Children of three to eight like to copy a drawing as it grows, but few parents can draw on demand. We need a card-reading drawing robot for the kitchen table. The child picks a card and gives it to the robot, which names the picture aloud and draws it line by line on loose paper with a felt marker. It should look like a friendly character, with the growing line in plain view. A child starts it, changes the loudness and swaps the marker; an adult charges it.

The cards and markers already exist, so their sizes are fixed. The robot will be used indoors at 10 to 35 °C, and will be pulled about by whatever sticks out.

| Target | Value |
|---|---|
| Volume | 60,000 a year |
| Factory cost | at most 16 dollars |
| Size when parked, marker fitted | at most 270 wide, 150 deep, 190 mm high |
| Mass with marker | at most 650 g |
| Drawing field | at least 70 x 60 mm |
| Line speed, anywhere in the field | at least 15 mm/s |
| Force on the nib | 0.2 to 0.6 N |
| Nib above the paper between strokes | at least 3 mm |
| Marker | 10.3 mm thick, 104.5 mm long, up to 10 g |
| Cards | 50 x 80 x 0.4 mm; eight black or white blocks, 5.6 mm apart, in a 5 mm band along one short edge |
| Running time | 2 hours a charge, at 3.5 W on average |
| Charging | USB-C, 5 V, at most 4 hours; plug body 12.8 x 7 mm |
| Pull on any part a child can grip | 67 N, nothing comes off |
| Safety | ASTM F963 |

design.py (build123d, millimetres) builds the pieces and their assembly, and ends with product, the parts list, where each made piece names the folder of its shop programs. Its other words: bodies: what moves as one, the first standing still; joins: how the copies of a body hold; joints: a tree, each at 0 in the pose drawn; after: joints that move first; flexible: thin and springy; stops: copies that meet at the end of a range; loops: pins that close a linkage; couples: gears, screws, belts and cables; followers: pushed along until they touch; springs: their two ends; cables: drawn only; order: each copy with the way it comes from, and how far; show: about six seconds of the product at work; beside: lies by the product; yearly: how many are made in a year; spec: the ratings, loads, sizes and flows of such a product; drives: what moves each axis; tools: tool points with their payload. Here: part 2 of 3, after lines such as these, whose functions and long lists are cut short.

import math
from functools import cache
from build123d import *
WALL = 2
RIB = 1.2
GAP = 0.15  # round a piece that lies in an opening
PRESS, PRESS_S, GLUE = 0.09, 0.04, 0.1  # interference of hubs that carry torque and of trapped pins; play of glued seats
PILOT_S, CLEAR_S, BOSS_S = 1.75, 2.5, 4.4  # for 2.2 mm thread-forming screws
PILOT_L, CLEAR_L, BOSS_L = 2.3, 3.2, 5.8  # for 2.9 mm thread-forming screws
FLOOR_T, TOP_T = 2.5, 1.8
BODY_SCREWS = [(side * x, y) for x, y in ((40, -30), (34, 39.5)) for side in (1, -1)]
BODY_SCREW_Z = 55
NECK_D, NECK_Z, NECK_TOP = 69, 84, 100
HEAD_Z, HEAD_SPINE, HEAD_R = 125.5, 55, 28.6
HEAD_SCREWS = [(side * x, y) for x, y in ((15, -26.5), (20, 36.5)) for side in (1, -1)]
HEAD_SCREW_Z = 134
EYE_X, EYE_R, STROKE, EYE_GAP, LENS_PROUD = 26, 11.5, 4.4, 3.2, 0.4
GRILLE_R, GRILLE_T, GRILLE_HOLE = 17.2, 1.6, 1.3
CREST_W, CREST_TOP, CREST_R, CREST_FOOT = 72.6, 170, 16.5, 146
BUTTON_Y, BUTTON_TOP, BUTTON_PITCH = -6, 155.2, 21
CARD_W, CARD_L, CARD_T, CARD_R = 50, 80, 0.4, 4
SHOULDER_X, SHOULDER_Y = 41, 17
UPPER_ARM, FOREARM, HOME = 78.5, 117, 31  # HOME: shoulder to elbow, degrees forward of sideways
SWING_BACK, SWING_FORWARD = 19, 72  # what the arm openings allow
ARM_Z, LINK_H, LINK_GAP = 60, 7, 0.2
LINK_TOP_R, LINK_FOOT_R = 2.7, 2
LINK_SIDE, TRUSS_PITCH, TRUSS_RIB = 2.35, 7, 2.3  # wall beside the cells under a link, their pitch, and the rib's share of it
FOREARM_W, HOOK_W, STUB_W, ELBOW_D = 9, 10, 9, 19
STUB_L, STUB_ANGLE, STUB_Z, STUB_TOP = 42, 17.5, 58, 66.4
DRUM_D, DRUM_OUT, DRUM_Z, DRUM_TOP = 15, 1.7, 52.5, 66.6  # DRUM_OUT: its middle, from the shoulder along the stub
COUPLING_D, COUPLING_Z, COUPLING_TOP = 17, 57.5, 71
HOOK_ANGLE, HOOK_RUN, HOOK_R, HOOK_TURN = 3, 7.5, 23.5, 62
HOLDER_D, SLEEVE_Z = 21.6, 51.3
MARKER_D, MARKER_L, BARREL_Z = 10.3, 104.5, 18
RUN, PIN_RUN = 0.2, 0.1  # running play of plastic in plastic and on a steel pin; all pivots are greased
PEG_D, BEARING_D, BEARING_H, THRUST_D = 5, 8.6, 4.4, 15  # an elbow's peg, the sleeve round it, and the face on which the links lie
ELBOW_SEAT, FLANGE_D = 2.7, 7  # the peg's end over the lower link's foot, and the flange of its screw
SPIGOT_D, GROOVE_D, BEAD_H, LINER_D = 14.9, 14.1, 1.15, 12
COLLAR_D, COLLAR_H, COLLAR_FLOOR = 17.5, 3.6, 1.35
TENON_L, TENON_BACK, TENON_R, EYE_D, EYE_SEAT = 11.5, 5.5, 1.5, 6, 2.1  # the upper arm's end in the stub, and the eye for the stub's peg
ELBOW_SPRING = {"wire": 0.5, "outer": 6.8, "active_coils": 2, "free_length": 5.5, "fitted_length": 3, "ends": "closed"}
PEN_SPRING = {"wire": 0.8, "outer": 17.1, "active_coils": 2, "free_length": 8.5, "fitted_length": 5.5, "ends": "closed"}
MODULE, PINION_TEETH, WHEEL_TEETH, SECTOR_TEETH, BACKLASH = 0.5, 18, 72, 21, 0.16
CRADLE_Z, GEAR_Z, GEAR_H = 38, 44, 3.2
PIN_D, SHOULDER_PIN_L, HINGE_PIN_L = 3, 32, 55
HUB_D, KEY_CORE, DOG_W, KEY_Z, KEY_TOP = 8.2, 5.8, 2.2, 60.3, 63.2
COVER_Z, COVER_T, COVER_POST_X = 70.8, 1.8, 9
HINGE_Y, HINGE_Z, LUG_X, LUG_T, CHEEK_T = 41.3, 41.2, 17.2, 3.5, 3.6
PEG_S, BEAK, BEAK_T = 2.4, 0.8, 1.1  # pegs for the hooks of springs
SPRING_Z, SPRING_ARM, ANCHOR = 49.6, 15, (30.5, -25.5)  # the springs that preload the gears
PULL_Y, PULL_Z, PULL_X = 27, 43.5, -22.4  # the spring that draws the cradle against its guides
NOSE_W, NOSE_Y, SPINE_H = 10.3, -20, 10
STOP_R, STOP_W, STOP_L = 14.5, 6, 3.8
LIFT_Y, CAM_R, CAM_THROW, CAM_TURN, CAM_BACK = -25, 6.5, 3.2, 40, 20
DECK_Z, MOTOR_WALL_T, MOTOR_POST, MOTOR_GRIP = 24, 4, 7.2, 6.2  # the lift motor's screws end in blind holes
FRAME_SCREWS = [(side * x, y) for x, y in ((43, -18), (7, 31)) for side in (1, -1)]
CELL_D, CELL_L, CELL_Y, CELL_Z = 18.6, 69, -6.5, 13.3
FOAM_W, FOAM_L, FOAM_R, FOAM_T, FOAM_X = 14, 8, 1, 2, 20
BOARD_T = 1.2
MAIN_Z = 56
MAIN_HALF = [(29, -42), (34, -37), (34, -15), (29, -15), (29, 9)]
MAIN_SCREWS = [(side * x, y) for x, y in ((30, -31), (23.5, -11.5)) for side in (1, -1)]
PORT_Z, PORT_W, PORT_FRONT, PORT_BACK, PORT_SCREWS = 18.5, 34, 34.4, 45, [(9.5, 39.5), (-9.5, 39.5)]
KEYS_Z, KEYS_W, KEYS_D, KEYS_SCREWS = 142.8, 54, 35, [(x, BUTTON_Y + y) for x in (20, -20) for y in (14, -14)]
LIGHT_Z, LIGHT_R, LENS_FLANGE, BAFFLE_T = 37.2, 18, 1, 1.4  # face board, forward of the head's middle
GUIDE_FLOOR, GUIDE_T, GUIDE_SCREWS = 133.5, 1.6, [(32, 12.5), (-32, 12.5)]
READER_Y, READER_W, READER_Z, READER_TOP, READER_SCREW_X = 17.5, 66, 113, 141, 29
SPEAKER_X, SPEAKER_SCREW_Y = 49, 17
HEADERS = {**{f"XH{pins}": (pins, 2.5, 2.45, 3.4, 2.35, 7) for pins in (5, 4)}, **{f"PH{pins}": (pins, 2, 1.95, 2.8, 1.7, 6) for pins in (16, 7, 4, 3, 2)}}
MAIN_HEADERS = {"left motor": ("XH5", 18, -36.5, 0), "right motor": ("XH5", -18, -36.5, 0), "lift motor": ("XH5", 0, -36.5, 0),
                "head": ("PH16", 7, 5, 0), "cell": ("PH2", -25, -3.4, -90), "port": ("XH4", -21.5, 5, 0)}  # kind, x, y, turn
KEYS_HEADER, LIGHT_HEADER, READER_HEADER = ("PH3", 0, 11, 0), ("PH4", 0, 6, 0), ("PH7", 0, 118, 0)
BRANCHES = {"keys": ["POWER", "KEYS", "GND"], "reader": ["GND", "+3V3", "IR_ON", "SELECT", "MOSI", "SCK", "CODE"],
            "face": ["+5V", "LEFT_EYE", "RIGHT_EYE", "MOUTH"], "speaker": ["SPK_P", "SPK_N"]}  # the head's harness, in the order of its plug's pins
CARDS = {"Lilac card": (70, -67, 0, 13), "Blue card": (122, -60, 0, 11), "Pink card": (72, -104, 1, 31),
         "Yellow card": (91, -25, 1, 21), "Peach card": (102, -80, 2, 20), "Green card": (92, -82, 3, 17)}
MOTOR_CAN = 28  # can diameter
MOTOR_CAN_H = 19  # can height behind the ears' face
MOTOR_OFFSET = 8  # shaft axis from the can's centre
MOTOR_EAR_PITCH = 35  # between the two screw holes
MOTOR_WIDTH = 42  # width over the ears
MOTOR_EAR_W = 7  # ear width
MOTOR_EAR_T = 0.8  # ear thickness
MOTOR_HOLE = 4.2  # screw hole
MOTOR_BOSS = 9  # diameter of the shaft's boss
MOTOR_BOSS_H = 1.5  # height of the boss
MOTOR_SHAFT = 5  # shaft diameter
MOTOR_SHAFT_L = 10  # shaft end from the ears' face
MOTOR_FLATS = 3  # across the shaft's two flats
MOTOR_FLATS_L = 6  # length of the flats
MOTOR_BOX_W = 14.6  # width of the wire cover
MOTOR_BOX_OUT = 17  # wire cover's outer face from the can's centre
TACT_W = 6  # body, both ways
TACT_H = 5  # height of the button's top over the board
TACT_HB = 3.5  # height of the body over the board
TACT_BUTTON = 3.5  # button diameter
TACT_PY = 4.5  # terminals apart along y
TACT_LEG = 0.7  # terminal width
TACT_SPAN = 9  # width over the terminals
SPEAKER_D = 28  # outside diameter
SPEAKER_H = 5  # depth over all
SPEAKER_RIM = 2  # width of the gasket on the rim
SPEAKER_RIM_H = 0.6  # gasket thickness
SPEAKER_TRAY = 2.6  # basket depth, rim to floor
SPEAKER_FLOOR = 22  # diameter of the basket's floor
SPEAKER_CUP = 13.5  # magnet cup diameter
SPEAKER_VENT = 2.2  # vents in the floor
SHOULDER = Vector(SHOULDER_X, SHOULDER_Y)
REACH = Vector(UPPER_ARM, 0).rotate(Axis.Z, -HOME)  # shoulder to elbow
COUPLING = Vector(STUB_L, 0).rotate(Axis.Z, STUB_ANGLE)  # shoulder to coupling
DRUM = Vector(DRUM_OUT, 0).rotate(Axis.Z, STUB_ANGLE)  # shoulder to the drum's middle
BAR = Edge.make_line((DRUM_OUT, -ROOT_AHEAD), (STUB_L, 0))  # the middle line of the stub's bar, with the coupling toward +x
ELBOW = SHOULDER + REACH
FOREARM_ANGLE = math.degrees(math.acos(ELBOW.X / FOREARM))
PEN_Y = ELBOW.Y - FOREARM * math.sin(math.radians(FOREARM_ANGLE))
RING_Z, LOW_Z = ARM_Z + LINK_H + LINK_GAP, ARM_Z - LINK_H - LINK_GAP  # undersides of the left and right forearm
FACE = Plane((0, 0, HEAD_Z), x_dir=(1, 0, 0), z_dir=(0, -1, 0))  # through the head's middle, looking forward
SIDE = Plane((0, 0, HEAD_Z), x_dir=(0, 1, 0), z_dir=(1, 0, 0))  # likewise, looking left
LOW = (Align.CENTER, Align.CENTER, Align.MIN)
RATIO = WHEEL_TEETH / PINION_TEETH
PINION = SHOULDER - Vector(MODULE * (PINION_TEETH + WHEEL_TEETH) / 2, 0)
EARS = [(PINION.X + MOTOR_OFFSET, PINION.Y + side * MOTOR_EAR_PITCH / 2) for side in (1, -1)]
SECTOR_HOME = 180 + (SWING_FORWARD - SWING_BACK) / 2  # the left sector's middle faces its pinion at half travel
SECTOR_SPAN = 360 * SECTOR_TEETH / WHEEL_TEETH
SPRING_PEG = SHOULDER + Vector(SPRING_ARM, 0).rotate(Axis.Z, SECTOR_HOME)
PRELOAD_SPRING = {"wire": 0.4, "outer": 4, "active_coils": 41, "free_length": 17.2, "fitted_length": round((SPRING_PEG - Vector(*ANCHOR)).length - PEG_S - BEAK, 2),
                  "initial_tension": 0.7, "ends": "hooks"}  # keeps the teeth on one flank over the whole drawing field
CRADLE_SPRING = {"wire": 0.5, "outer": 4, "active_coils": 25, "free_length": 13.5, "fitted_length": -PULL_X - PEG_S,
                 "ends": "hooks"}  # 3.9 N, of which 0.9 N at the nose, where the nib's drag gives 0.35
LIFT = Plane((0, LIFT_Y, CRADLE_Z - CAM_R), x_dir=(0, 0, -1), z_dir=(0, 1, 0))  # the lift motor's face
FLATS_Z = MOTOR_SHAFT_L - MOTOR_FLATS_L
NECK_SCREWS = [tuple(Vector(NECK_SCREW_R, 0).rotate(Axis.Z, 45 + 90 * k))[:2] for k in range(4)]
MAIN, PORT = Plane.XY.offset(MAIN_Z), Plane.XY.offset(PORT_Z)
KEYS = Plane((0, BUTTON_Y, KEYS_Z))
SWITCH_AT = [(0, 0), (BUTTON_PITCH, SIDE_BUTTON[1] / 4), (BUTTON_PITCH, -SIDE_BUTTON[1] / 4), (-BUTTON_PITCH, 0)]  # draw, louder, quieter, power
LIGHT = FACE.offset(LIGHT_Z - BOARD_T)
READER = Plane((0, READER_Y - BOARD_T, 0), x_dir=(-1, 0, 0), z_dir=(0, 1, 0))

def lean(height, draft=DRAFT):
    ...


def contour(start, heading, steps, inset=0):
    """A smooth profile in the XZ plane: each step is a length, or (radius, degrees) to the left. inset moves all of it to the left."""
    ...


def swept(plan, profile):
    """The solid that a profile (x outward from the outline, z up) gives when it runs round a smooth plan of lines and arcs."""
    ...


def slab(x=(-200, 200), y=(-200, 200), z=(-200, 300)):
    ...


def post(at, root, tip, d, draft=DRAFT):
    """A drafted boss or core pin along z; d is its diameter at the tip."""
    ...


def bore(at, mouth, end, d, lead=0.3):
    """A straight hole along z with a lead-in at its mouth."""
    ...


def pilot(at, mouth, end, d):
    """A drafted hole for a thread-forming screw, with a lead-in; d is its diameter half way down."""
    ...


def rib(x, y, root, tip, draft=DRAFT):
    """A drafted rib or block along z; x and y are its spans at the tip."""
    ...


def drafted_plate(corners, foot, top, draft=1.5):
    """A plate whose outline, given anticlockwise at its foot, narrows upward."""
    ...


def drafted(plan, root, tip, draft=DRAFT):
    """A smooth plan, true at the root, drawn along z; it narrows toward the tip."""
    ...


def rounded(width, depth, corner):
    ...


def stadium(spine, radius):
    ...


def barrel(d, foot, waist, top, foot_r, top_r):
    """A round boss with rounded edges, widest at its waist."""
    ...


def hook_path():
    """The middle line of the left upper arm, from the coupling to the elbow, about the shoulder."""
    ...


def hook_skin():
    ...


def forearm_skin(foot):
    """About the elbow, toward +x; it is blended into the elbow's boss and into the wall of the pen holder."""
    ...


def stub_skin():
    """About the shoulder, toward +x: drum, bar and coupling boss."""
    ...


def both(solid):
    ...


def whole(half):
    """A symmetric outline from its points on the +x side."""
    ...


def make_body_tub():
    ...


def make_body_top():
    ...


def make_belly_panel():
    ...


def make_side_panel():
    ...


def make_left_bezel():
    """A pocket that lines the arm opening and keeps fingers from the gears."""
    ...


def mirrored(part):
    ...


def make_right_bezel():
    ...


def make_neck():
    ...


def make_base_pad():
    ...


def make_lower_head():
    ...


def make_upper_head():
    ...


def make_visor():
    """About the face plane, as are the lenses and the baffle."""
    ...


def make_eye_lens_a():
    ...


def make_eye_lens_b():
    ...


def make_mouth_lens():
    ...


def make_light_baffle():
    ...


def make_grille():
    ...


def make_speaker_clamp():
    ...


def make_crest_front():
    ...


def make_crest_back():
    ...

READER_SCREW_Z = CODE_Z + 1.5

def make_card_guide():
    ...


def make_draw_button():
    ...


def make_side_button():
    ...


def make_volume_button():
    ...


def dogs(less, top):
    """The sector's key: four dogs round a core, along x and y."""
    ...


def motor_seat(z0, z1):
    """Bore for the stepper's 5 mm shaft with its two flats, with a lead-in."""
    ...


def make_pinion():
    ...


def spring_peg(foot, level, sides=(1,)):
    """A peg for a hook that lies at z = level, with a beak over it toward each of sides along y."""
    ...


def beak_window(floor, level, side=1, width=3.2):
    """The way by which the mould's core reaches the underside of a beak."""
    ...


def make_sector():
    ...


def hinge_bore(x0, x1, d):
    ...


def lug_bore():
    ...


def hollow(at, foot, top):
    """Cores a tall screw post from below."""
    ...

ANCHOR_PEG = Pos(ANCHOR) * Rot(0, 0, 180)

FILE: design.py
CRADLE_PEG, FRAME_PEG = Pos(PULL_X, PULL_Y) * Rot(0, 0, 90), Pos(0, PULL_Y) * Rot(0, 0, -90)


def cradle_windows():
    return [*both(ANCHOR_PEG * beak_window(CRADLE_Z, SPRING_Z, width=6)), CRADLE_PEG * beak_window(CRADLE_Z, PULL_Z)]


def make_cradle():
    top, lug, low = CRADLE_Z + WALL, HINGE_Z - CRADLE_Z, GEAR_Z - 0.5
    swing, (ax, ay) = (SECTOR_SPAN + SWING_BACK + SWING_FORWARD) / 2, ANCHOR

    def stop(side):
        """A block that the sector's side meets, on a spoke from the pin's boss."""
        block = rib((STOP_R - STOP_W, STOP_R), (side * 0.04, side * STOP_L), top, GEAR_Z + GEAR_H - 0.5) + rib((2.5, STOP_R - 1), (side * 0.3, side * 3.5), top, GEAR_Z - 0.3)
        return block.rotate(Axis.Z, 180 + side * swing).translate(SHOULDER)

    def web(start, end, tip):
        """An upright rib between two points of the plate."""
        way = Vector(end) - Vector(start)
        return Plane(start, x_dir=way, z_dir=(0, 0, 1)) * rib((0, way.length), (-0.7, 0.7), top, tip)
    with BuildPart() as cradle:
        add(drafted_plate(whole([(NOSE_W / 2, NOSE_Y), (NOSE_W / 2, -14), (9, -5), (ax - 3.9, -5), (ax - 2, ay - PEG_S / 2), (ax + 2, ay - PEG_S / 2), (39, -2), (47.3, 2), (47.3, 30.9), (45.5, 32),
                                 (31.5, 32), (30, 35.5), (27.5, 37.8), (LUG_X + LUG_T, 37.8), (LUG_X + LUG_T, HINGE_Y), (LUG_X, HINGE_Y), (LUG_X, 37), (11, 37), (11, PULL_Y - 2.2)]), CRADLE_Z, top))
        add(both(bore(PINION, CRADLE_Z, top, MOTOR_BOSS + 0.1)), mode=Mode.SUBTRACT)
        add(both(rib((LUG_X + 0.1, LUG_X + LUG_T - 0.1), (30, HINGE_Y + lug - 0.2), CRADLE_Z, HINGE_Z + lug)))
        add([web((0, NOSE_Y + 0.6), (0, SHOULDER_Y), top + SPINE_H), web((2.4 - EARS[1][0], EARS[1][1]), (EARS[1][0] - 2.4, EARS[1][1]), top + SPINE_H - 2)])  # spine to the nose, and across between the motors
        add(rib((-4, 4), (LIFT_Y + MOTOR_SHAFT_L + 0.7, LIFT_Y + MOTOR_SHAFT_L + 0.7 + RIB), CRADLE_Z, CRADLE_Z - 4))  # keeps the cam on its shaft
        add(rib((-COVER_POST_X, COVER_POST_X), (SHOULDER_Y - 0.6, SHOULDER_Y + 0.6), top, COVER_Z - 8))
        add(CRADLE_PEG * spring_peg(top, PULL_Z))
        features = [post(SHOULDER, top, GEAR_Z, HUB_D), post((COVER_POST_X, SHOULDER_Y), top, COVER_Z, BOSS_S + 0.4),
                    rib((ax - PEG_S / 2, ax + PEG_S / 2), (ay - PEG_S / 2, ay + 4), top, SPRING_Z - 2.4), ANCHOR_PEG * spring_peg(SPRING_Z - 2.4, SPRING_Z),
                    web(ANCHOR, Vector(EARS[1]) + Vector(1.4, -1.6), low), web((COVER_POST_X, EARS[1][1]), (COVER_POST_X, SHOULDER_Y + 7), top + 12),
                    *(post(at, top, top + 4.4, BOSS_L) for at in EARS), *(web(SHOULDER, at, low) for at in EARS), web((LUG_X + 1, EARS[0][1]), EARS[0], low),
                    stop(1), stop(-1)]
        add([copy for solid in features for copy in both(solid)])
        holes = [bore(SHOULDER, GEAR_Z, CRADLE_Z + 1, PIN_D - PRESS_S), pilot((COVER_POST_X, SHOULDER_Y), COVER_Z, COVER_Z - 9, PILOT_S), hollow((COVER_POST_X, SHOULDER_Y), CRADLE_Z, COVER_Z),
                 lug_bore(), *(pilot(at, CRADLE_Z, top + 5, PILOT_L) for at in EARS)]
        add([*(copy for solid in holes for copy in both(solid)), *cradle_windows()], mode=Mode.SUBTRACT)
    return cradle.part


def make_cradle_cover():
    pin_top, boss = CRADLE_Z + 1 + SHOULDER_PIN_L, DRUM_TOP + RUN
    with BuildPart() as cover:
        with BuildSketch(Plane.XY.offset(COVER_Z)):
            Polygon(*whole([(14, -6.5), (SHOULDER_X, -3.1), (SHOULDER_X, 3.1), (14, 6.5)]), align=None)
            with GridLocations(2 * SHOULDER_X, 0, 2, 1):
                Circle(3.4)
            with GridLocations(2 * COVER_POST_X, 0, 2, 1):
                Circle(CLEAR_S / 2, mode=Mode.SUBTRACT)
        extrude(amount=COVER_T)
        add(both(rib((COVER_POST_X + 4, 29), (-0.7, 0.7), COVER_Z, COVER_Z - 3.5)))
        add([rib((-19, 19), (y - RIB / 2, y + RIB / 2), COVER_Z, COVER_Z - 3.5) for y in (-4.6, 4.6)])
        add(both(post((PINION.X, 3.4), COVER_Z, CRADLE_Z + MOTOR_SHAFT_L + 0.6, 2.4)))  # keep the pinions on their shafts
        add(both(post((SHOULDER_X, 0), COVER_Z, boss, 5.8)))
        add(both(bore((SHOULDER_X, 0), boss, pin_top + 0.4, PIN_D + 0.1)), mode=Mode.SUBTRACT)
    return cover.part


CAM_FINGER = 13


def make_lift_cam():
    """An eccentric about the lift motor's face; its finger homes it against the frame's deck."""
    foot, top = FLATS_Z, MOTOR_SHAFT_L
    with BuildPart() as cam:
        with BuildSketch(Plane.XY.offset(foot)):
            with Locations((0, CAM_THROW)):
                Circle(CAM_R)
        extrude(amount=top - foot)
        add(slab((-1.1, 1.1), (CAM_R, CAM_FINGER), (foot, foot + 3)))
        with BuildSketch(Plane.XY.offset(top)) as pocket:
            with Locations((0, CAM_THROW)):
                Circle(CAM_R - 1.6)
            Circle(MOTOR_SHAFT / 2 + 1.4, mode=Mode.SUBTRACT)
            split(bisect_by=Plane.XZ.offset(-1), keep=Keep.BOTTOM)
        extrude(amount=-3, mode=Mode.SUBTRACT)
        add(motor_seat(FLATS_Z, top), mode=Mode.SUBTRACT)
    return cam.part


LIFT_EARS = [(side * MOTOR_EAR_PITCH / 2, -MOTOR_OFFSET) for side in (1, -1)]  # on the lift motor's face


CHEEK_X = LUG_X + LUG_T + GAP  # level with the cradle's plate


def cheek_bore():
    return hinge_bore(CHEEK_X + CHEEK_T + 0.1, CHEEK_X - 0.5, PIN_D - 0.06)


def lift_motor_holes():
    return [LIFT * post((0, 0), -1, MOTOR_WALL_T + 1, MOTOR_BOSS + 0.1, 0), *(LIFT * pilot(at, 0, MOTOR_GRIP, PILOT_L) for at in LIFT_EARS)]


def frame_window():
    return FRAME_PEG * beak_window(DECK_Z, PULL_Z)


def make_frame():
    top, axis, inner = DECK_Z + WALL, LIFT.origin.Z, CHEEK_X
    with BuildPart() as frame:
        with BuildSketch(Plane.XY.offset(DECK_Z)):
            Polygon(*whole([(26.5, LIFT_Y), (26.5, -34.5), (33.5, -34.5), (33.5, LIFT_Y), (47, -22), (47, -14), (33.5, -7), (33.5, 0), (11, 0), (11, 27), (17, 31.5), (25, 33.5),
                            (25, HINGE_Y + 3.4), (17, HINGE_Y + 3.4), (17, 35.5)]), align=None)
            with Locations((-2.75, LIFT_Y + 10.1)):
                Rectangle(14.5, 13, mode=Mode.SUBTRACT)  # room for the cam
            with Locations(*FRAME_SCREWS):
                Circle(CLEAR_L / 2, mode=Mode.SUBTRACT)
        extrude(amount=WALL)
        ear, back = MOTOR_EAR_PITCH / 2 + 3.2, LIFT_Y + MOTOR_POST
        add([rib((MOTOR_OFFSET - 2.5, MOTOR_OFFSET + 2.5), (LIFT_Y - 1, back), DECK_Z, axis + way * ear) for way in (1, -1)])  # the lift motor's post; its flank guides the cradle's nose
        add(rib((-8, 20), (LIFT_Y - 1, LIFT_Y + WALL), top, axis + 6.5))
        add(slab((-10, 22), (LIFT_Y - 5, LIFT_Y)), mode=Mode.SUBTRACT)
        add([rib((-5, PEG_S / 2), (PULL_Y - PEG_S / 2, PULL_Y + PEG_S / 2), top, PULL_Z - 2.4), FRAME_PEG * spring_peg(PULL_Z - 2.4, PULL_Z)])
        add([post(at, top, MAIN_Z, BOSS_S + 0.4) for at in MAIN_SCREWS])
        add(both(rib((inner + lean(HINGE_Z + 3 - CRADLE_Z), inner + CHEEK_T), (HINGE_Y - 2.9, HINGE_Y + 2.9), top, HINGE_Z + 3)))
        add(both(rib((inner + 1.2, inner + 2.6), (34, HINGE_Y), top, top + 7)))
        add(both(rib((9.3, 10.7), (-3, 26), top, top + 6)))  # flanges of the spine
        add(rib((-33, 33), (-3.8, -2.4), top, top + 5))
        add(rib((-inner - 2, inner + 2), (34.1, 35.3), top, top + 6))
        add([*lift_motor_holes(), frame_window()], mode=Mode.SUBTRACT)
        add([hole for at in MAIN_SCREWS for hole in (pilot(at, MAIN_Z, MAIN_Z - 9, PILOT_S), hollow(at, DECK_Z, MAIN_Z))], mode=Mode.SUBTRACT)
        add(both(cheek_bore()), mode=Mode.SUBTRACT)
    return frame.part


def make_cell_pad():
    with BuildPart() as pad:
        extrude(rounded(FOAM_W, FOAM_L, FOAM_R), FOAM_T)
    return pad.part


def coil(sizes):
    with BuildPart() as spring:
        Cylinder(sizes["outer"] / 2, sizes["fitted_length"], align=LOW)
        Cylinder(sizes["outer"] / 2 - sizes["wire"], sizes["fitted_length"], align=LOW, mode=Mode.SUBTRACT)
    return spring.part


def make_preload_spring():
    return coil(PRELOAD_SPRING)


def make_cradle_spring():
    return coil(CRADLE_SPRING)


def make_elbow_spring():
    return coil(ELBOW_SPRING)


def make_pen_spring():
    return coil(PEN_SPRING)


# ======================================================================== Arms
def truss(path, width, start, end, foot, height=LINK_H):
    """Three-cornered cells cored into a link's underside, between two lengths along its path; the zig-zag rib between them resists twist."""
    count = round((end - start) / TRUSS_PITCH)
    pitch, half, cells = (end - start) / count, width / 2 - LINK_SIDE, []
    at = lambda length, aside: path @ (length / path.length) + (path % (length / path.length)).rotate(Axis.Z, 90) * aside
    for k in range(1, count):
        side, middle, reach = (-1) ** k, start + k * pitch, pitch - TRUSS_RIB
        cell = Face(Wire.make_polygon([at(middle - side * reach, -side * half), at(middle + side * reach, -side * half), at(middle, side * half)]))
        cells.append(drafted(cell.fillet_2d(0.7, cell.vertices()), foot, foot + height - WALL, 1))
    return cells


def peg_side(at, foot):
    """The upper boss of an elbow: what is cored out, the peg, and the screw's hole."""
    roof, end = foot + LINK_H - WALL, foot - LINK_GAP - LINK_H + ELBOW_SEAT
    peg = post(at, roof, end + 0.3, PEG_D, 0.55) + post(at, end + 0.3, end, PEG_D - 0.6, 45)
    return post(at, foot, roof, THRUST_D - 2.2, 1), peg, pilot(at, end, roof, PILOT_S)


def elbow_bore(at, foot):
    """The bearing of an elbow; it tapers as the peg does."""
    seat, mouth = foot + ELBOW_SEAT + ELBOW_SPRING["fitted_length"], foot + LINK_H + BEARING_H
    d = PEG_D + RUN + 2 * lean(seat - foot - ELBOW_SEAT, 0.55)
    return post(at, mouth, seat, d, 0.55) + post(at, mouth, mouth - 0.4, d, 45)


def socket_side(at, foot):
    """The lower boss of an elbow: the groove that cores it, its thrust face and sleeve, the bearing and the spring's pocket."""
    top, seat = foot + LINK_H, foot + ELBOW_SEAT + ELBOW_SPRING["fitted_length"]
    groove = post(at, foot, top - WALL, THRUST_D - 0.8, 1) - post(at, top - WALL, foot, FLANGE_D + 3, 1)
    thrust = post(at, top - 1, top + LINK_GAP, THRUST_D, 0) - post(at, top, top + 1, THRUST_D - 2.4, 0)
    return groove, thrust + post(at, top, top + BEARING_H, BEARING_D, 1), elbow_bore(at, foot) + post(at, foot, seat, FLANGE_D + 0.4)


def tenon(side, behind=0):
    """The squared end of the upper arm, or its room, about the coupling; side: its flank, as (outward, z)."""
    plan = rounded(TENON_L + behind, HOOK_W + 0.2, TENON_R).translate(((TENON_L - behind) / 2 - TENON_BACK, 0))
    return swept(plan, [Edge.make_line((a, 0, low), (b, 0, high)) for (a, low), (b, high) in zip(side, side[1:])])


def coupling_tenon():
    """About the shoulder: its flanks carry the torque close under the roof of the stub's boss, against which the screw draws it."""
    top, waist = ARM_Z + LINK_H, ARM_Z + LINK_FOOT_R
    return tenon([(0, ARM_Z), (0, waist), (-lean(top - 0.4 - waist, 1), top - 0.4), (-0.5, top)]).rotate(Axis.Z, HOOK_ANGLE).translate(COUPLING)


def coupling_socket():
    """The tenon's room in the stub's boss, and the notch where the upper arm leaves it, about the shoulder; both are open below."""
    top, waist, mouth, play = ARM_Z + LINK_H, ARM_Z + LINK_FOOT_R, COUPLING_Z - 3, 0.03
    plan = stadium(20, HOOK_W / 2 + play).translate((10, 0))
    notch = swept(plan, contour((lean(waist - mouth, 1), mouth), 91, [top - LINK_TOP_R - mouth + 0.08, (LINK_TOP_R, 89)])) & slab(x=(0, 30))
    room = tenon([(play + lean(waist - mouth, 1), mouth), (play - lean(top - 0.3 - waist, 1), top - 0.3), (-0.35, top)], behind=0.3)
    return (notch + room).rotate(Axis.Z, HOOK_ANGLE).translate(COUPLING)


def stub_cells():
    root = post(COUPLING.normalized() * 6.5, KEY_Z, STUB_TOP - WALL, 2.2, 1)
    return [root, *truss(BAR.rotate(Axis.Z, STUB_ANGLE), STUB_W, 6 - DRUM_OUT, BAR.length - 5, STUB_Z, STUB_TOP - STUB_Z)]


@cache
def make_left_stub():
    """About the left shoulder, as it stands at home."""
    seat, roof = ARM_Z + EYE_SEAT, ARM_Z + LINK_H
    with BuildPart() as stub:
        add(stub_skin().rotate(Axis.Z, STUB_ANGLE))
        add(post(DRUM, DRUM_Z, KEY_Z, DRUM_D - 2.6), mode=Mode.SUBTRACT)  # underside
        add(dogs(PRESS, KEY_TOP + 0.1).rotate(Axis.Z, SECTOR_HOME), mode=Mode.SUBTRACT)
        chamfer(stub.faces().filter_by(Plane.XY).sort_by_distance((DRUM.X, DRUM.Y, KEY_Z))[0].inner_wires()[0].edges(), 0.3)  # leads the sector's dogs in
        add([bore((0, 0), DRUM_TOP, KEY_TOP, PIN_D + PIN_RUN), *stub_cells(), coupling_socket()], mode=Mode.SUBTRACT)
        add(post(COUPLING, roof + 0.5, seat, EYE_D))
        add(pilot(COUPLING, seat, COUPLING_TOP - WALL, PILOT_S), mode=Mode.SUBTRACT)
    return stub.part


def make_right_stub():
    return mirrored(make_left_stub())


def hook_cells():
    return truss(hook_path(), HOOK_W, 3.5, hook_path().length - 6, ARM_Z)


def upper_arm(elbow):
    room, boss, hole = elbow(REACH, ARM_Z)
    with BuildPart() as arm:
        add(hook_skin())
        add(coupling_tenon())
        add([room, *hook_cells()], mode=Mode.SUBTRACT)  # underside
        add(boss)
        add([hole, post(COUPLING, ARM_Z + LINK_H, ARM_Z + EYE_SEAT, EYE_D + 0.1), post(COUPLING, ARM_Z, ARM_Z + LINK_H, CLEAR_S, 0)], mode=Mode.SUBTRACT)
    return arm.part


def make_left_upper_arm():
    return upper_arm(socket_side)


def make_right_upper_arm():
    return mirrored(upper_arm(peg_side))


def forearm_cells(foot):
    return truss(Edge.make_line((0, 0), (FOREARM, 0)), FOREARM_W, 5.5, FOREARM - 7.5, foot)


def forearm(elbow, foot):
    room, boss, hole = elbow((0, 0), foot)
    with BuildPart() as arm:
        add(forearm_skin(foot))
        add([room, *forearm_cells(foot)], mode=Mode.SUBTRACT)  # underside
        add(boss)
        add(hole, mode=Mode.SUBTRACT)
    return arm.part


COLLAR_TOP = SLEEVE_Z + COLLAR_H
LINER_Z, LINER_TOP = SLEEVE_Z + COLLAR_FLOOR, RING_Z + LINK_H - 1.4
BEAD_TOP, PEN_SEAT = LINER_Z + BEAD_H, COLLAR_TOP + PEN_SPRING["fitted_length"]


def make_ring_forearm():
    """The left forearm, about its elbow; its ring carries a hollow pivot that runs in the sleeve and ends in a bead for the collar."""
    pen, top = (FOREARM, 0), RING_Z + LINK_H + 0.1
    with BuildPart() as arm:
        add(forearm(peg_side, RING_Z))
        add(barrel(HOLDER_D, RING_Z - LINK_GAP, RING_Z + LINK_FOOT_R, top, 0.4, 1.6).translate(pen))
        add(post(pen, RING_Z - LINK_GAP, top - WALL, HOLDER_D - 3.7, 1.2), mode=Mode.SUBTRACT)
        add([post(pen, top - WALL, COLLAR_TOP, SPIGOT_D, 0.8), post(pen, COLLAR_TOP, BEAD_TOP, GROOVE_D, 0),
             post(pen, BEAD_TOP, LINER_Z + 0.4, SPIGOT_D, 0), post(pen, LINER_Z + 0.4, LINER_Z, SPIGOT_D - 0.8, 45)])
        add([post(pen, LINER_Z, LINER_TOP, LINER_D - 0.2, 0.55), bore(pen, top, LINER_TOP, MARKER_D + 0.3)], mode=Mode.SUBTRACT)
    return arm.part


def sleeve_recess():
    """Room in the sleeve's foot for the spring, and for the collar to open as it snaps on."""
    return post((FOREARM, 0), SLEEVE_Z, PEN_SEAT, COLLAR_D + 0.3) + post((FOREARM, 0), SLEEVE_Z, COLLAR_TOP + RUN, COLLAR_D + 1)


def make_sleeve_forearm():
    """The right forearm, about its elbow."""
    pen, top = (FOREARM, 0), RING_Z - LINK_GAP
    with BuildPart() as arm:
        add(forearm(socket_side, LOW_Z))
        add(barrel(HOLDER_D + 0.2, SLEEVE_Z, LOW_Z + LINK_FOOT_R, top, 0.8, 0.4).translate(pen))
        add([post(pen, top, COLLAR_TOP, SPIGOT_D + RUN, 0.8), post(pen, top, top - 0.4, SPIGOT_D + 0.45, 45), sleeve_recess()], mode=Mode.SUBTRACT)
    return arm.part


def collar_fans(first):
    """Three wedges of 44 degrees about the collar's axis, the first at that angle."""
    fan = lambda middle: Face(Wire.make_polygon([Vector(radius, 0, SLEEVE_Z).rotate(Axis.Z, middle + turn) for radius, turn in ((3, -22), (12, -22), (12, 22), (3, 22))]))
    return [Solid.extrude(fan(first + 120 * k), (0, 0, COLLAR_H)) for k in range(3)]


def make_pen_collar():
    """A split ring: three barbs snap over the pivot's bead, three tabs between them keep the liner in, and its top carries the spring."""
    foot, inside = SLEEVE_Z + 0.1, SPIGOT_D + RUN
    barb = post((0, 0), BEAD_TOP, COLLAR_TOP, inside + 0.4, 0) - post((0, 0), BEAD_TOP, COLLAR_TOP, GROOVE_D + 0.06, 0) - post((0, 0), COLLAR_TOP, BEAD_TOP + 0.4, GROOVE_D + 0.06, 30)
    floor = post((0, 0), foot, LINER_Z, inside + 0.4, 0) - post((0, 0), foot, LINER_Z, MARKER_D + 0.4, 0)
    with BuildPart() as collar:
        add(post((0, 0), COLLAR_TOP, foot, COLLAR_D - 0.1))
        add(post((0, 0), COLLAR_TOP, foot, inside), mode=Mode.SUBTRACT)
        add([barb & fan for fan in collar_fans(30)])
        add([floor & fan for fan in collar_fans(90)])
        add(rib((0, COLLAR_D), (-0.5, 0.5), COLLAR_TOP, foot), mode=Mode.SUBTRACT)
    return collar.part


LINER_BORE = MARKER_D - 0.7  # the marker squeezes the foam by 29%


def make_pen_liner():
    with BuildPart() as liner:
        Cylinder(LINER_D / 2, LINER_TOP - LINER_Z, align=LOW)
        Cylinder(LINER_BORE / 2, LINER_TOP - LINER_Z, align=LOW, mode=Mode.SUBTRACT)
    return liner.part


def make_card():
    with BuildPart() as card:
        extrude(rounded(CARD_W, CARD_L, CARD_R), CARD_T)
    return card.part


# ======================================================================== Boards
def header_pins(kind, x=0, y=0, turn=0):
    count, pitch = HEADERS[kind][:2]
    return [Vector(x, y) + Vector((k - (count - 1) / 2) * pitch, 0).rotate(Axis.Z, turn) for k in range(count)]


def board(outline, screws, headers):
    with BuildPart() as laminate:
        with BuildSketch():
            add(outline)
            with Locations(*screws):
                Circle(CLEAR_S / 2, mode=Mode.SUBTRACT)
            for header in headers:
                with Locations(*header_pins(*header)):
                    Circle((0.95 if header[0].startswith("XH") else 0.75) / 2, mode=Mode.SUBTRACT)
        extrude(amount=BOARD_T)
    return laminate.part


def make_main_board():
    with BuildSketch() as outline:
        Polygon(*whole(MAIN_HALF), align=None)
        fillet(outline.vertices(), 1)
    return board(outline.sketch, MAIN_SCREWS, MAIN_HEADERS.values())


def make_port_board():
    return board(rounded(PORT_W, PORT_BACK - PORT_FRONT, 1).translate((0, (PORT_FRONT + PORT_BACK) / 2)), PORT_SCREWS, [])


KEYS_HOLES = [(x, y - BUTTON_Y) for x, y in KEYS_SCREWS]
LIGHT_HOLES = [(EYE_X, 0), (-EYE_X, 0)]
READER_HOLES = [(READER_SCREW_X, READER_SCREW_Z), (-READER_SCREW_X, READER_SCREW_Z)]


def make_button_board():
    return board(rounded(KEYS_W, KEYS_D, 2), KEYS_HOLES, [KEYS_HEADER])


def make_face_board():
    return board(stadium(HEAD_SPINE, LIGHT_R), LIGHT_HOLES, [LIGHT_HEADER])


def make_reader_board():
    return board(rounded(READER_W, READER_TOP - READER_Z, 2).translate((0, (READER_Z + READER_TOP) / 2)), READER_HOLES, [READER_HEADER])


# ======================================================================== Bought parts
def make_screw(d, length, flange=0):
    """Pan-head screw for plastics, with a flange of that diameter if it has one; the head bears on z = 0."""
    head, high = {2.2: (4.2, 1.8), 2.9: (5.5, 2.4)}[d]
    with BuildPart() as screw:
        with BuildSketch(Plane.XZ):
            Polygon((0, -length), (0.1 * d, -length), (d / 2, 0.8 * d - length), (d / 2, 0), (head / 2, 0), (head / 2, 0.55 * high), (head / 3, high), (0, high), align=None)
            if flange:
                Rectangle(flange / 2, 0.6, align=Align.MIN)
        revolve(axis=Axis.Z)
        with Locations((0, 0, high)):
            for turn in (0, 90):
                Box(0.55 * head, 0.12 * head, high, rotation=(0, 0, turn), mode=Mode.SUBTRACT)
    return screw.part


def make_pin(length):
    with BuildPart() as pin:
        Cylinder(PIN_D / 2, length, align=LOW)
        chamfer(pin.edges().filter_by(GeomType.CIRCLE), 0.3)
    return pin.part


def make_cell():
    with BuildPart() as cell:
        Cylinder(CELL_D / 2, CELL_L)
        fillet(cell.edges().filter_by(GeomType.CIRCLE), 0.8)
    return cell.part


def header_room(kind, inset):
    count, pitch, end, front, back, _ = HEADERS[kind]
    half = (count - 1) * pitch / 2 + end - inset
    return (-half, half), (inset - front, back - inset)

def make_header(kind):
    """A shrouded JST header on the board's face; the slot in its wall keys the plug."""
    high = HEADERS[kind][-1]
    with BuildPart() as header:
        add(slab(*header_room(kind, 0), (0, high)))
        add([slab(*header_room(kind, 0.6), (1.6, high)), slab((-0.8, 0.8), (0, 5), (2.6, high))], mode=Mode.SUBTRACT)
        with Locations(*(at + Vector(0, 0, -3.2) for at in header_pins(kind))):
            Box(0.5, 0.5, 3.2, align=LOW)
    return header.part


def plug_top(kind):
    return HEADERS[kind][-1] + 2


def make_plug(kind):
    with BuildPart() as plug:
        add(slab(*header_room(kind, 0.58), (1.6, plug_top(kind))))
        add(slab((-0.75, 0.75), (0, HEADERS[kind][4]), (2.8, plug_top(kind))))
        add(slab(*header_room(kind, 0), (plug_top(kind) - 1, plug_top(kind))))
    return plug.part


def turned(*points):
    with BuildPart() as part:
        with BuildSketch(Plane.XZ):
            Polygon(*points, align=None)
        revolve(axis=Axis.Z)
    return part.part


def make_marker_barrel():
    r = MARKER_D / 2
    return turned((3.2, BARREL_Z), (r - 0.5, BARREL_Z), (r - 0.2, BARREL_Z + 1), (r, BARREL_Z + 16), (r, MARKER_L), (r - 0.9, MARKER_L), (r - 0.9, BARREL_Z + 5), (3.2, BARREL_Z + 5))


def make_marker_cone():
    return turned((1.5, 5.5), (2.3, 5.5), (2.5, 10), (3.6, 11.5), (3.8, BARREL_Z), (3.2, BARREL_Z), (3.2, BARREL_Z + 5), (1.5, BARREL_Z + 5))


def make_marker_nib():
    return turned((0, 0), (0.35, 0), (1.2, 2.2), (1.5, 4.5), (1.5, BARREL_Z), (0, BARREL_Z))


def make_marker_plug():
    return turned((0, MARKER_L - 5), (MARKER_D / 2 - 0.9, MARKER_L - 5), (MARKER_D / 2 - 0.9, MARKER_L), (0, MARKER_L))


def make_motor_can():
    with BuildPart() as motor:
        with Locations((0, -MOTOR_OFFSET, -MOTOR_CAN_H)):
            Cylinder(MOTOR_CAN / 2, MOTOR_CAN_H, align=(Align.CENTER, Align.CENTER, Align.MIN))
        fillet(motor.edges().group_by(Axis.Z)[0], 0.8)
        with BuildSketch(Plane.XY.offset(-MOTOR_EAR_T)):
            with Locations((0, -MOTOR_OFFSET)):
                SlotOverall(MOTOR_WIDTH, MOTOR_EAR_W)
        extrude(amount=MOTOR_EAR_T)
        Cylinder(MOTOR_BOSS / 2, MOTOR_BOSS_H, align=(Align.CENTER, Align.CENTER, Align.MIN))
        with Locations((-MOTOR_EAR_PITCH / 2, -MOTOR_OFFSET, 0), (MOTOR_EAR_PITCH / 2, -MOTOR_OFFSET, 0)):
            Cylinder(MOTOR_HOLE / 2, 4 * MOTOR_EAR_T, mode=Mode.SUBTRACT)
        Cylinder(MOTOR_SHAFT / 2 + 0.05, 12, mode=Mode.SUBTRACT)  # the shaft's bearing
    return motor.part


def make_motor_cover():
    with BuildPart() as cover:
        with Locations((0, -MOTOR_OFFSET - MOTOR_BOX_OUT, -MOTOR_CAN_H + 1)):
            Box(MOTOR_BOX_W, MOTOR_BOX_OUT, MOTOR_CAN_H - 2.5, align=(Align.CENTER, Align.MIN, Align.MIN))
        fillet(cover.edges().filter_by(Axis.Z), 1)
        with Locations((0, -MOTOR_OFFSET, -MOTOR_CAN_H / 2)):
            Cylinder(MOTOR_CAN / 2, MOTOR_CAN_H, mode=Mode.SUBTRACT)  # hugs the can
    return cover.part


def make_motor_shaft():
    with BuildPart() as shaft:
        with Locations((0, 0, -5.5)):
            Cylinder(MOTOR_SHAFT / 2, MOTOR_SHAFT_L + 5.5, align=(Align.CENTER, Align.CENTER, Align.MIN))
        with Locations((0, MOTOR_FLATS / 2, MOTOR_SHAFT_L - MOTOR_FLATS_L)):
            Box(MOTOR_SHAFT, MOTOR_SHAFT, MOTOR_FLATS_L, align=(Align.CENTER, Align.MIN, Align.MIN), mode=Mode.SUBTRACT)
        with Locations((0, -MOTOR_FLATS / 2, MOTOR_SHAFT_L - MOTOR_FLATS_L)):
            Box(MOTOR_SHAFT, MOTOR_SHAFT, MOTOR_FLATS_L, align=(Align.CENTER, Align.MAX, Align.MIN), mode=Mode.SUBTRACT)
    return shaft.part


def make_tact_body():
    side = TACT_W / 2
    leg = [(side - 0.3, 1), (side - 0.3, 1.3), (side + 0.7, 1.3), (side + 0.7, 0.3), (TACT_SPAN / 2, 0.3), (TACT_SPAN / 2, 0), (side + 0.4, 0), (side + 0.4, 1)]
    with BuildPart() as body:
        with Locations((0, 0, (TACT_HB - 0.4) / 2)):
            Box(TACT_W, TACT_W, TACT_HB - 0.4)
        with Locations((0, 0, TACT_HB - 0.2)):
            Box(TACT_W - 0.3, TACT_W - 0.3, 0.4)  # the steel cover
        with Locations(*[(s * 0.38 * TACT_W, t * 0.38 * TACT_W, TACT_HB + 0.1) for s in (-1, 1) for t in (-1, 1)]):
            Cylinder(0.07 * TACT_W, 0.2)  # the pegs that rivet it on
        with Locations((0, 0, TACT_HB)):
            Cylinder(TACT_BUTTON / 2 + 0.1, 2.6, mode=Mode.SUBTRACT)
        for y in (-TACT_PY / 2, TACT_PY / 2):
            with BuildSketch(Plane.XZ.offset(y)):
                with BuildLine():
                    Polyline(*leg, close=True)
                make_face()
                mirror(about=Plane.YZ)
            extrude(amount=TACT_LEG / 2, both=True)
    return body.part


def make_tact_button():
    with BuildPart() as button:
        with Locations((0, 0, TACT_HB - 0.8)):
            Cylinder(TACT_BUTTON / 2, TACT_H - TACT_HB + 0.8, align=(Align.CENTER, Align.CENTER, Align.MIN))
        chamfer(button.faces().sort_by(Axis.Z)[-1].edges(), 0.15)
    return button.part


def make_speaker_basket():
    a, b, g = SPEAKER_D / 2 - SPEAKER_RIM - 0.8, SPEAKER_FLOOR / 2, -SPEAKER_RIM_H
    with BuildPart() as basket:
        with BuildSketch(Plane.XZ):  # 0.5 mm sheet, pressed to a tray with a flat rim
            with BuildLine():
                Polyline((0, -SPEAKER_TRAY), (b, -SPEAKER_TRAY), (a, g), (SPEAKER_D / 2, g), (SPEAKER_D / 2, g - 0.5), (a + 0.5, g - 0.5), (b + 0.4, -SPEAKER_TRAY - 0.5), (0, -SPEAKER_TRAY - 0.5), close=True)
            make_face()
        revolve(axis=Axis.Z)
        with PolarLocations((SPEAKER_CUP + SPEAKER_FLOOR) / 4, 6):
            Cylinder(SPEAKER_VENT / 2, 100, mode=Mode.SUBTRACT)
        with Locations((0, 0, -SPEAKER_H)):
            Cylinder(SPEAKER_CUP / 2, SPEAKER_H - SPEAKER_TRAY, align=(Align.CENTER, Align.CENTER, Align.MIN))  # the magnet in its cup
        fillet(basket.edges().group_by(Axis.Z)[0], 0.5)
    return basket.part


def make_speaker_cone():
    a, g, c = SPEAKER_D / 2 - SPEAKER_RIM, -SPEAKER_RIM_H, SPEAKER_CUP * 0.36
    roll, low = 0.07 * SPEAKER_D, -SPEAKER_TRAY + 0.6
    with BuildPart() as cone:
        with BuildSketch(Plane.XZ):  # rim, roll, cone and dome: one curve drawn twice, 0.25 mm apart
            with BuildLine():
                for up in (0, 0.25):
                    Line((a - 0.02, g + up), (a - 0.8, g + up))
                    ThreePointArc((a - 0.8, g + up), (a - 0.8 - roll / 2, g + up + 0.1 * roll), (a - 0.8 - roll, g + up))
                    Line((a - 0.8 - roll, g + up), (c, low + up))
                    ThreePointArc((c, low + up), (c / 2, low + up + 0.19 * c), (0, low + up + 0.25 * c))
                Line((a - 0.02, g), (a - 0.02, g + 0.25))
                Line((0, low + 0.25 * c), (0, low + 0.25 * c + 0.25))
            make_face()
        revolve(axis=Axis.Z)
    return cone.part


def make_speaker_gasket():
    with BuildPart() as gasket:
        Cylinder(SPEAKER_D / 2, SPEAKER_RIM_H, align=(Align.CENTER, Align.CENTER, Align.MAX))
        Cylinder(SPEAKER_D / 2 - SPEAKER_RIM, SPEAKER_RIM_H, align=(Align.CENTER, Align.CENTER, Align.MAX), mode=Mode.SUBTRACT)
    return gasket.part


def make_speaker_terminals():
    wide = (SPEAKER_FLOOR - SPEAKER_CUP) / 2 - 0.6
    with BuildPart() as terminals:
        with Locations((0, -(SPEAKER_FLOOR + SPEAKER_CUP) / 4, -SPEAKER_TRAY - 0.5)):
            Box(SPEAKER_CUP * 0.38, wide, 0.6, align=(Align.CENTER, Align.CENTER, Align.MAX))
        with Locations((-SPEAKER_CUP * 0.1, -(SPEAKER_FLOOR + SPEAKER_CUP) / 4, -SPEAKER_TRAY - 1.1), (SPEAKER_CUP * 0.1, -(SPEAKER_FLOOR + SPEAKER_CUP) / 4, -SPEAKER_TRAY - 1.1)):
            Cylinder(min(wide, SPEAKER_CUP * 0.2) * 0.4, 0.2, align=(Align.CENTER, Align.CENTER, Align.MAX))  # solder
    return terminals.part


# ======================================================================== Places in the product
DOWN = Rot(180, 0, 0)  # turns a screw so that it is driven upward
LEFT, RIGHT = Pos(SHOULDER), Pos(-SHOULDER_X, SHOULDER_Y)
ELBOWS = [(ELBOW.X, ELBOW.Y, ARM_Z), (-ELBOW.X, ELBOW.Y, LOW_Z)]  # undersides of the lower bosses
PEN = Pos(0, PEN_Y)
MOTORS = [Pos(PINION.X, PINION.Y, CRADLE_Z) * Rot(0, 0, 90), Pos(-PINION.X, PINION.Y, CRADLE_Z) * Rot(0, 0, -90), LIFT.location]
MESH = 180 / PINION_TEETH - RATIO * ((SECTOR_HOME - 180) % (360 / WHEEL_TEETH))  # a gap of the left pinion faces a tooth
SHAFTS = [Pos(PINION.X, PINION.Y, CRADLE_Z) * Rot(0, 0, MESH), Pos(-PINION.X, PINION.Y, CRADLE_Z) * Rot(0, 0, 180 - MESH), LIFT.location]
SPRING_ENDS = [[(side * at.X, at.Y, SPRING_Z) for at in (Vector(*ANCHOR), SPRING_PEG)] for side in (1, -1)]
PULL_ENDS = [(x, PULL_Y, PULL_Z) for x in (0, PULL_X)]
hooked = lambda a, b: Plane(a, z_dir=Vector(b) - Vector(a)).offset(PEG_S / 2).location
SPEAKER = SIDE.offset(SPEAKER_X).location
SWITCHES = [KEYS.location * Pos(*at, BOARD_T) for at in SWITCH_AT]
on_top = lambda plane, kind, x, y, turn: (kind, plane.location * Pos(x, y, BOARD_T) * Rot(0, 0, turn))
beneath = lambda plane, kind, x, y, turn: (kind, plane.location * Pos(x, y) * Rot(0, 180, 0))
SOCKETS = {**{name: on_top(MAIN, *header) for name, header in MAIN_HEADERS.items()},
           "reader board": on_top(READER, *READER_HEADER), "button board": beneath(KEYS, *KEYS_HEADER), "face board": beneath(LIGHT, *LIGHT_HEADER)}


def sockets(kind):
    return [place for its, place in SOCKETS.values() if its == kind]


def socket(name, part="Header"):
    """The name of the header, or the plug, at that place."""
    kind = SOCKETS[name][0]
    return f"{part} {kind}-{[n for n in SOCKETS if SOCKETS[n][0] == kind].index(name) + 1}"


def leads(name, way):
    """Where the wires leave a plug (way 1) or enter it (way -1), in the order of its pins."""
    kind, place = SOCKETS[name]
    face = Plane(place).offset(plug_top(kind))
    return [["frame", face.from_local_coords(pin), face.z_dir * way] for pin in header_pins(kind)]


def branch(name):
    """Where the wires of one branch leave the plug of the head's harness."""
    owners = [owner for owner, nets in BRANCHES.items() for _ in nets]
    return [end for owner, end in zip(owners, leads("head", 1)) if owner == name]


def in_a_row(body, middle, along, way, count, pitch=1.1):
    """Where the wires leave a motor, the cell or the speaker."""
    return [[body, Vector(middle) + Vector(along) * (k - (count - 1) / 2) * pitch, Vector(way)] for k in range(count)]


def harness(colours, firsts, points, lasts, d=0.9):
    """One wire of each colour, from its first end to its last; between them they run as a bundle through the points."""
    middle = lambda ends: sum((at for _, at, _ in ends), Vector()) / len(ends)
    line, wires = [middle(firsts), *map(Vector, points), middle(lasts)], [[end] for end in firsts]
    radius, aside = 0.55 * d / math.sin(math.pi / len(colours)), firsts[0][1] - line[0]
    for a, b, c in zip(line, line[1:], line[2:]):
        way = ((b - a).normalized() + (c - b).normalized()).normalized()
        aside = (aside - way * aside.dot(way)).normalized()
        for k, wire in enumerate(wires):
            wire.append(["frame", b + aside.rotate(Axis((0, 0, 0), way), 360 * k / len(colours)) * radius, way])
    return [{"d": d, "finish": f"{colour} plastic", "through": [[body, tuple(at), tuple(way)] for body, at, way in (*wire, last)]} for colour, wire, last in zip(colours, wires, lasts)]


def service_loop(out, back):
    """Slack under the dome: forward over the main board at x = out, round, and back and up into the neck at x = back."""
    bend = [Vector(out + (back - out) * k / 4, -24, 73) + Vector(0, 0, -5).rotate(Axis.X, -45 * k) for k in range(5)]
    return [(out, 0, 70.5), (out, -11, 68), *bend, (back, -8, 78), (back, -0.5, 86)]


def pen_to(x, y, seconds):
    def swing(x):
        to = Vector(x, y) - SHOULDER
        fold = math.acos((UPPER_ARM ** 2 + to.length ** 2 - FOREARM ** 2) / (2 * UPPER_ARM * to.length))
        return round(math.degrees(math.atan2(-to.Y, to.X) - fold) - HOME, 1)
    return {"move": {"left shoulder": swing(x), "right shoulder": swing(-x)}, "seconds": seconds}


def copies(name, *numbers):
    return [f"{name}-{k}" for k in numbers]


def put(names, way, travel):
    return {"put": [names] if isinstance(names, str) else names, "from": way, "travel": travel}


if __name__ == "__main__":
    small, long, motor_screw, frame_screw, neck_screw = (make_screw(*size) for size in ((2.2, 6.5), (2.2, 9.5), (2.9, 6.5), (2.9, 9.5), (2.9, 25)))
    side_panel, grille, volume_button, eye_a, eye_b = make_side_panel(), make_grille(), make_volume_button(), make_eye_lens_a(), make_eye_lens_b()
    can, wire_cover, shaft, pinion, sector = make_motor_can(), make_motor_cover(), make_motor_shaft(), make_pinion(), make_sector()
    pin, spring, card, pad = make_pin(SHOULDER_PIN_L), make_preload_spring(), make_card(), make_cell_pad()
    elbow_spring, elbow_screw = make_elbow_spring(), make_screw(2.2, 6.5, FLANGE_D)
    switch, plunger = make_tact_body(), make_tact_button()
    header, plug = {kind: make_header(kind) for kind in HEADERS}, {kind: make_plug(kind) for kind in HEADERS}
    laid = {name: Pos(x, y, layer * CARD_T) * Rot(0, 0, turn) * card for name, (x, y, layer, turn) in CARDS.items()}
    rim = SPEAKER_X - SPEAKER_RIM_H - 0.5 - GRILLE_T
    assembly = Compound(children=[
        make_body_tub(),  # Body tub-1
        make_body_top(),  # Body top-1
        make_belly_panel(),  # Belly panel-1
        *[Rot(0, 0, turn) * side_panel for turn in (0, 180)],  # Side panel
        make_left_bezel(),  # Left bezel-1
        make_right_bezel(),  # Right bezel-1
        make_base_pad(),  # Base pad-1
        make_neck(),  # Neck-1
        make_lower_head(),  # Lower head-1
        make_upper_head(),  # Upper head-1
        make_crest_front(),  # Crest front-1
        make_crest_back(),  # Crest back-1
        make_card_guide(),  # Card guide-1
        FACE.location * make_visor(),  # Visor-1
        *[FACE.location * Rot(0, 0, turn) * eye_a for turn in (0, 180)],  # Eye lens A
        *[FACE.location * Rot(0, 0, turn) * eye_b for turn in (0, 180)],  # Eye lens B
        FACE.location * make_mouth_lens(),  # Mouth lens-1
        FACE.location * make_light_baffle(),  # Light baffle-1
        *[Rot(0, 0, turn) * SIDE.location * grille for turn in (0, 180)],  # Grille
        SPEAKER * make_speaker_basket(),  # Speaker basket-1
        SPEAKER * make_speaker_cone(),  # Speaker cone-1
        SPEAKER * make_speaker_gasket(),  # Speaker gasket-1
        SPEAKER * make_speaker_terminals(),  # Speaker terminals-1
        SIDE.offset(rim).location * make_speaker_clamp(),  # Speaker clamp-1
        Pos(0, BUTTON_Y) * make_draw_button(),  # Draw button-1
        *[Pos(BUTTON_PITCH, BUTTON_Y) * Rot(0, 0, turn) * volume_button for turn in (0, 180)],  # Volume button
        Pos(-BUTTON_PITCH, BUTTON_Y) * make_side_button(),  # Side button-1
        *[place * switch for place in SWITCHES],  # Switch
        *[place * plunger for place in SWITCHES],  # Switch plunger
        make_frame(),  # Frame-1
        make_cradle(),  # Cradle-1
        Pos(0, SHOULDER_Y) * make_cradle_cover(),  # Cradle cover-1
        *[place * can for place in MOTORS],  # Stepper
        *[place * wire_cover for place in MOTORS],  # Stepper wire cover
        *[place * shaft for place in SHAFTS],  # Stepper shaft
        *[place * Pos(0, 0, FLATS_Z) * pinion for place in SHAFTS[:2]],  # Pinion
        *[place * Rot(0, 0, turn) * sector for place, turn in ((LEFT, SECTOR_HOME), (RIGHT, 180 - SECTOR_HOME))],  # Sector
        *[place * Pos(0, 0, CRADLE_Z + 1) * pin for place in (LEFT, RIGHT)],  # Shoulder pin
        Pos(-HINGE_PIN_L / 2, HINGE_Y, HINGE_Z) * Rot(0, 90, 0) * make_pin(HINGE_PIN_L),  # Hinge pin-1
        *[hooked(*ends) * spring for ends in SPRING_ENDS],  # Preload spring
        hooked(*PULL_ENDS) * make_cradle_spring(),  # Cradle spring-1
        LIFT.location * make_lift_cam(),  # Lift cam-1
        LEFT * make_left_stub(),  # Left stub-1
        RIGHT * make_right_stub(),  # Right stub-1
        LEFT * make_left_upper_arm(),  # Left upper arm-1
        RIGHT * make_right_upper_arm(),  # Right upper arm-1
        Pos(ELBOW) * Rot(0, 0, 180 + FOREARM_ANGLE) * make_ring_forearm(),  # Ring forearm-1
        Pos(-ELBOW.X, ELBOW.Y) * Rot(0, 0, -FOREARM_ANGLE) * make_sleeve_forearm(),  # Sleeve forearm-1
        *[Pos(at) * Pos(0, 0, ELBOW_SEAT) * elbow_spring for at in ELBOWS],  # Elbow spring
        PEN * Pos(0, 0, COLLAR_TOP) * make_pen_spring(),  # Pen spring-1
        PEN * make_pen_collar(),  # Pen collar-1
        PEN * Pos(0, 0, LINER_Z) * make_pen_liner(),  # Pen liner-1
        PEN * make_marker_barrel(),  # Marker barrel-1
        PEN * make_marker_cone(),  # Marker cone-1
        PEN * make_marker_nib(),  # Marker nib-1
        PEN * make_marker_plug(),  # Marker plug-1
        Pos(0, CELL_Y, CELL_Z) * Rot(0, 90, 0) * make_cell(),  # Cell-1
        *[Pos(x, CELL_Y, DECK_Z - FOAM_T) * pad for x in (FOAM_X, -FOAM_X)],  # Cell pad
        MAIN.location * make_main_board(),  # Main board-1
        PORT.location * make_port_board(),  # Port board-1
        KEYS.location * make_button_board(),  # Button board-1
        LIGHT.location * make_face_board(),  # Face board-1
        READER.location * make_reader_board(),  # Reader board-1
        *[place * header["XH5"] for place in sockets("XH5")],  # Header XH5
        *[place * header["XH4"] for place in sockets("XH4")],  # Header XH4
        *[place * header["PH16"] for place in sockets("PH16")],  # Header PH16
        *[place * header["PH7"] for place in sockets("PH7")],  # Header PH7
        *[place * header["PH4"] for place in sockets("PH4")],  # Header PH4
        *[place * header["PH3"] for place in sockets("PH3")],  # Header PH3
        *[place * header["PH2"] for place in sockets("PH2")],  # Header PH2
        *[place * plug["XH5"] for place in sockets("XH5")],  # Plug XH5
        *[place * plug["XH4"] for place in sockets("XH4")],  # Plug XH4
        *[place * plug["PH16"] for place in sockets("PH16")],  # Plug PH16
        *[place * plug["PH7"] for place in sockets("PH7")],  # Plug PH7
        *[place * plug["PH4"] for place in sockets("PH4")],  # Plug PH4
        *[place * plug["PH3"] for place in sockets("PH3")],  # Plug PH3
        *[place * plug["PH2"] for place in sockets("PH2")],  # Plug PH2
        *[Pos(*at, BODY_SCREW_Z) * DOWN * long for at in BODY_SCREWS],  # Shell screw
        *[Pos(*at, HEAD_SCREW_Z) * DOWN * long for at in HEAD_SCREWS],  # Shell screw
        *[LIGHT.location * Pos(at) * DOWN * long for at in LIGHT_HOLES],  # Shell screw
        *[Pos(*at, NECK_Z - TOP_T) * DOWN * neck_screw for at in NECK_SCREWS],  # Neck screw
        *[Pos(*at, DECK_Z + WALL) * frame_screw for at in FRAME_SCREWS],  # Frame screw
        *[place * Pos(*at, -MOTOR_EAR_T) * DOWN * motor_screw for place in MOTORS for at in LIFT_EARS],  # Motor screw
        *[MAIN.location * Pos(*at, BOARD_T) * small for at in MAIN_SCREWS],  # Board screw
        *[PORT.location * Pos(*at, BOARD_T) * small for at in PORT_SCREWS],  # Board screw
        *[KEYS.location * Pos(at) * DOWN * small for at in KEYS_HOLES],  # Board screw
        *[READER.location * Pos(at) * DOWN * small for at in READER_HOLES],  # Board screw
        *[Pos(*at, CREST_FOOT - WALL) * DOWN * small for at in GUIDE_SCREWS],  # Small screw
        *[SIDE.location * Pos(y, 0, rim) * DOWN * small for y in (SPEAKER_SCREW_Y, -SPEAKER_SCREW_Y)],  # Small screw
        *[Pos(x, SHOULDER_Y, COVER_Z + COVER_T) * small for x in (COVER_POST_X, -COVER_POST_X)],  # Small screw
        *[Pos(side * (SHOULDER + COUPLING).X, (SHOULDER + COUPLING).Y, ARM_Z) * DOWN * small for side in (1, -1)],  # Arm screw
        *[Pos(at) * Pos(0, 0, ELBOW_SEAT) * DOWN * elbow_screw for at in ELBOWS],  # Elbow screw
        laid["Pink card"],  # Pink card-1
        laid["Yellow card"],  # Yellow card-1
        laid["Blue card"],  # Blue card-1
        laid["Lilac card"],  # Lilac card-1
        laid["Peach card"],  # Peach card-1
        laid["Green card"],  # Green card-1
    ])

MINT, GREEN, BLACK = "#8fe3b8 plastic", "#2f9273 plastic", "black plastic"
UP, BELOW, FRONT, REAR, PLUS_X, MINUS_X = (0, 0, 1), (0, 0, -1), (0, -1, 0), (0, 1, 0), (1, 0, 0), (-1, 0, 0)
STEPPER, SPEAKER_UNIT = "small geared stepper 5 V, 1:64, can 28 mm, shaft 5 mm", "small loudspeaker 28 x 5, 8 ohm, 0.5 W"
SWITCH_UNIT, MARKER = "tactile switch 6 x 6 x 5, surface mount, 1.6 N", "washable felt-tip marker 10 x 105"
MADE = [("ABS", MINT, ["Body tub", "Body top", "Lower head", "Upper head", "Crest front", "Crest back"]),
        ("ABS", GREEN, ["Side panel", "Left bezel", "Right bezel", "Neck", "Grille", "Draw button", "Volume button", "Side button", "Left stub", "Right stub",
                        "Left upper arm", "Right upper arm", "Ring forearm", "Sleeve forearm"]),
        ("ABS", "#25745b plastic", ["Belly panel"]),
        ("ABS", BLACK, ["Frame", "Cradle", "Cradle cover", "Card guide", "Light baffle", "Speaker clamp"]),
        ("PC", "#0b0d0e plastic", ["Visor"]),
        ("PC", "#8fe6ff plastic", ["Eye lens A", "Eye lens B", "Mouth lens"]),
        ("acetal (POM)", "white plastic", ["Pinion", "Lift cam"]),
        ("acetal (POM)", "#25745b plastic", ["Sector", "Pen collar"]),
        ("spring steel", "steel", ["Preload spring", "Cradle spring", "Elbow spring", "Pen spring"]),
        ("rubber", "black rubber", ["Base pad"]),
        ("foam", "black foam", ["Cell pad", "Pen liner"]),
        ("FR4", "green", ["Main board", "Port board", "Button board", "Face board", "Reader board"])]
CARD_COLOURS = ["#d8c6e6", "#aed0ea", "#f6d0de", "#ecdfb4", "#e8cbb8", "#c4e0ba"]
MOTOR_TORQUE, MOTOR_SPEED, MESH_YIELD = 0.034, 90, 0.9  # N m and degrees a second at the stepper's shaft
DRIVER_YIELD = 0.93  # the share of the 5 V that reaches the coils
SHOULDER_TORQUE = round(MOTOR_TORQUE * DRIVER_YIELD * RATIO * MESH_YIELD, 2)
# At 70 to 160 mm ahead of the body's middle the cam lifts the pen holder by 4.0 to 7.3 mm; the arms' sag and the shoulders' play take 0.8 to 1.7 of that
TILT = math.degrees(CAM_THROW * math.sin(math.radians(CAM_TURN)) / (HINGE_Y - LIFT_Y - MOTOR_SHAFT_L))
BOX_X, LEAD_Z = PINION.X + MOTOR_OFFSET + MOTOR_BOX_OUT, CRADLE_Z - MOTOR_CAN_H + 4
MOTOR_WIRES = ["red", "orange", "yellow", "#e890b0", "blue"]
stepper = lambda k: [f"{part}-{k}" for part in ("Stepper", "Stepper wire cover", "Stepper shaft")]
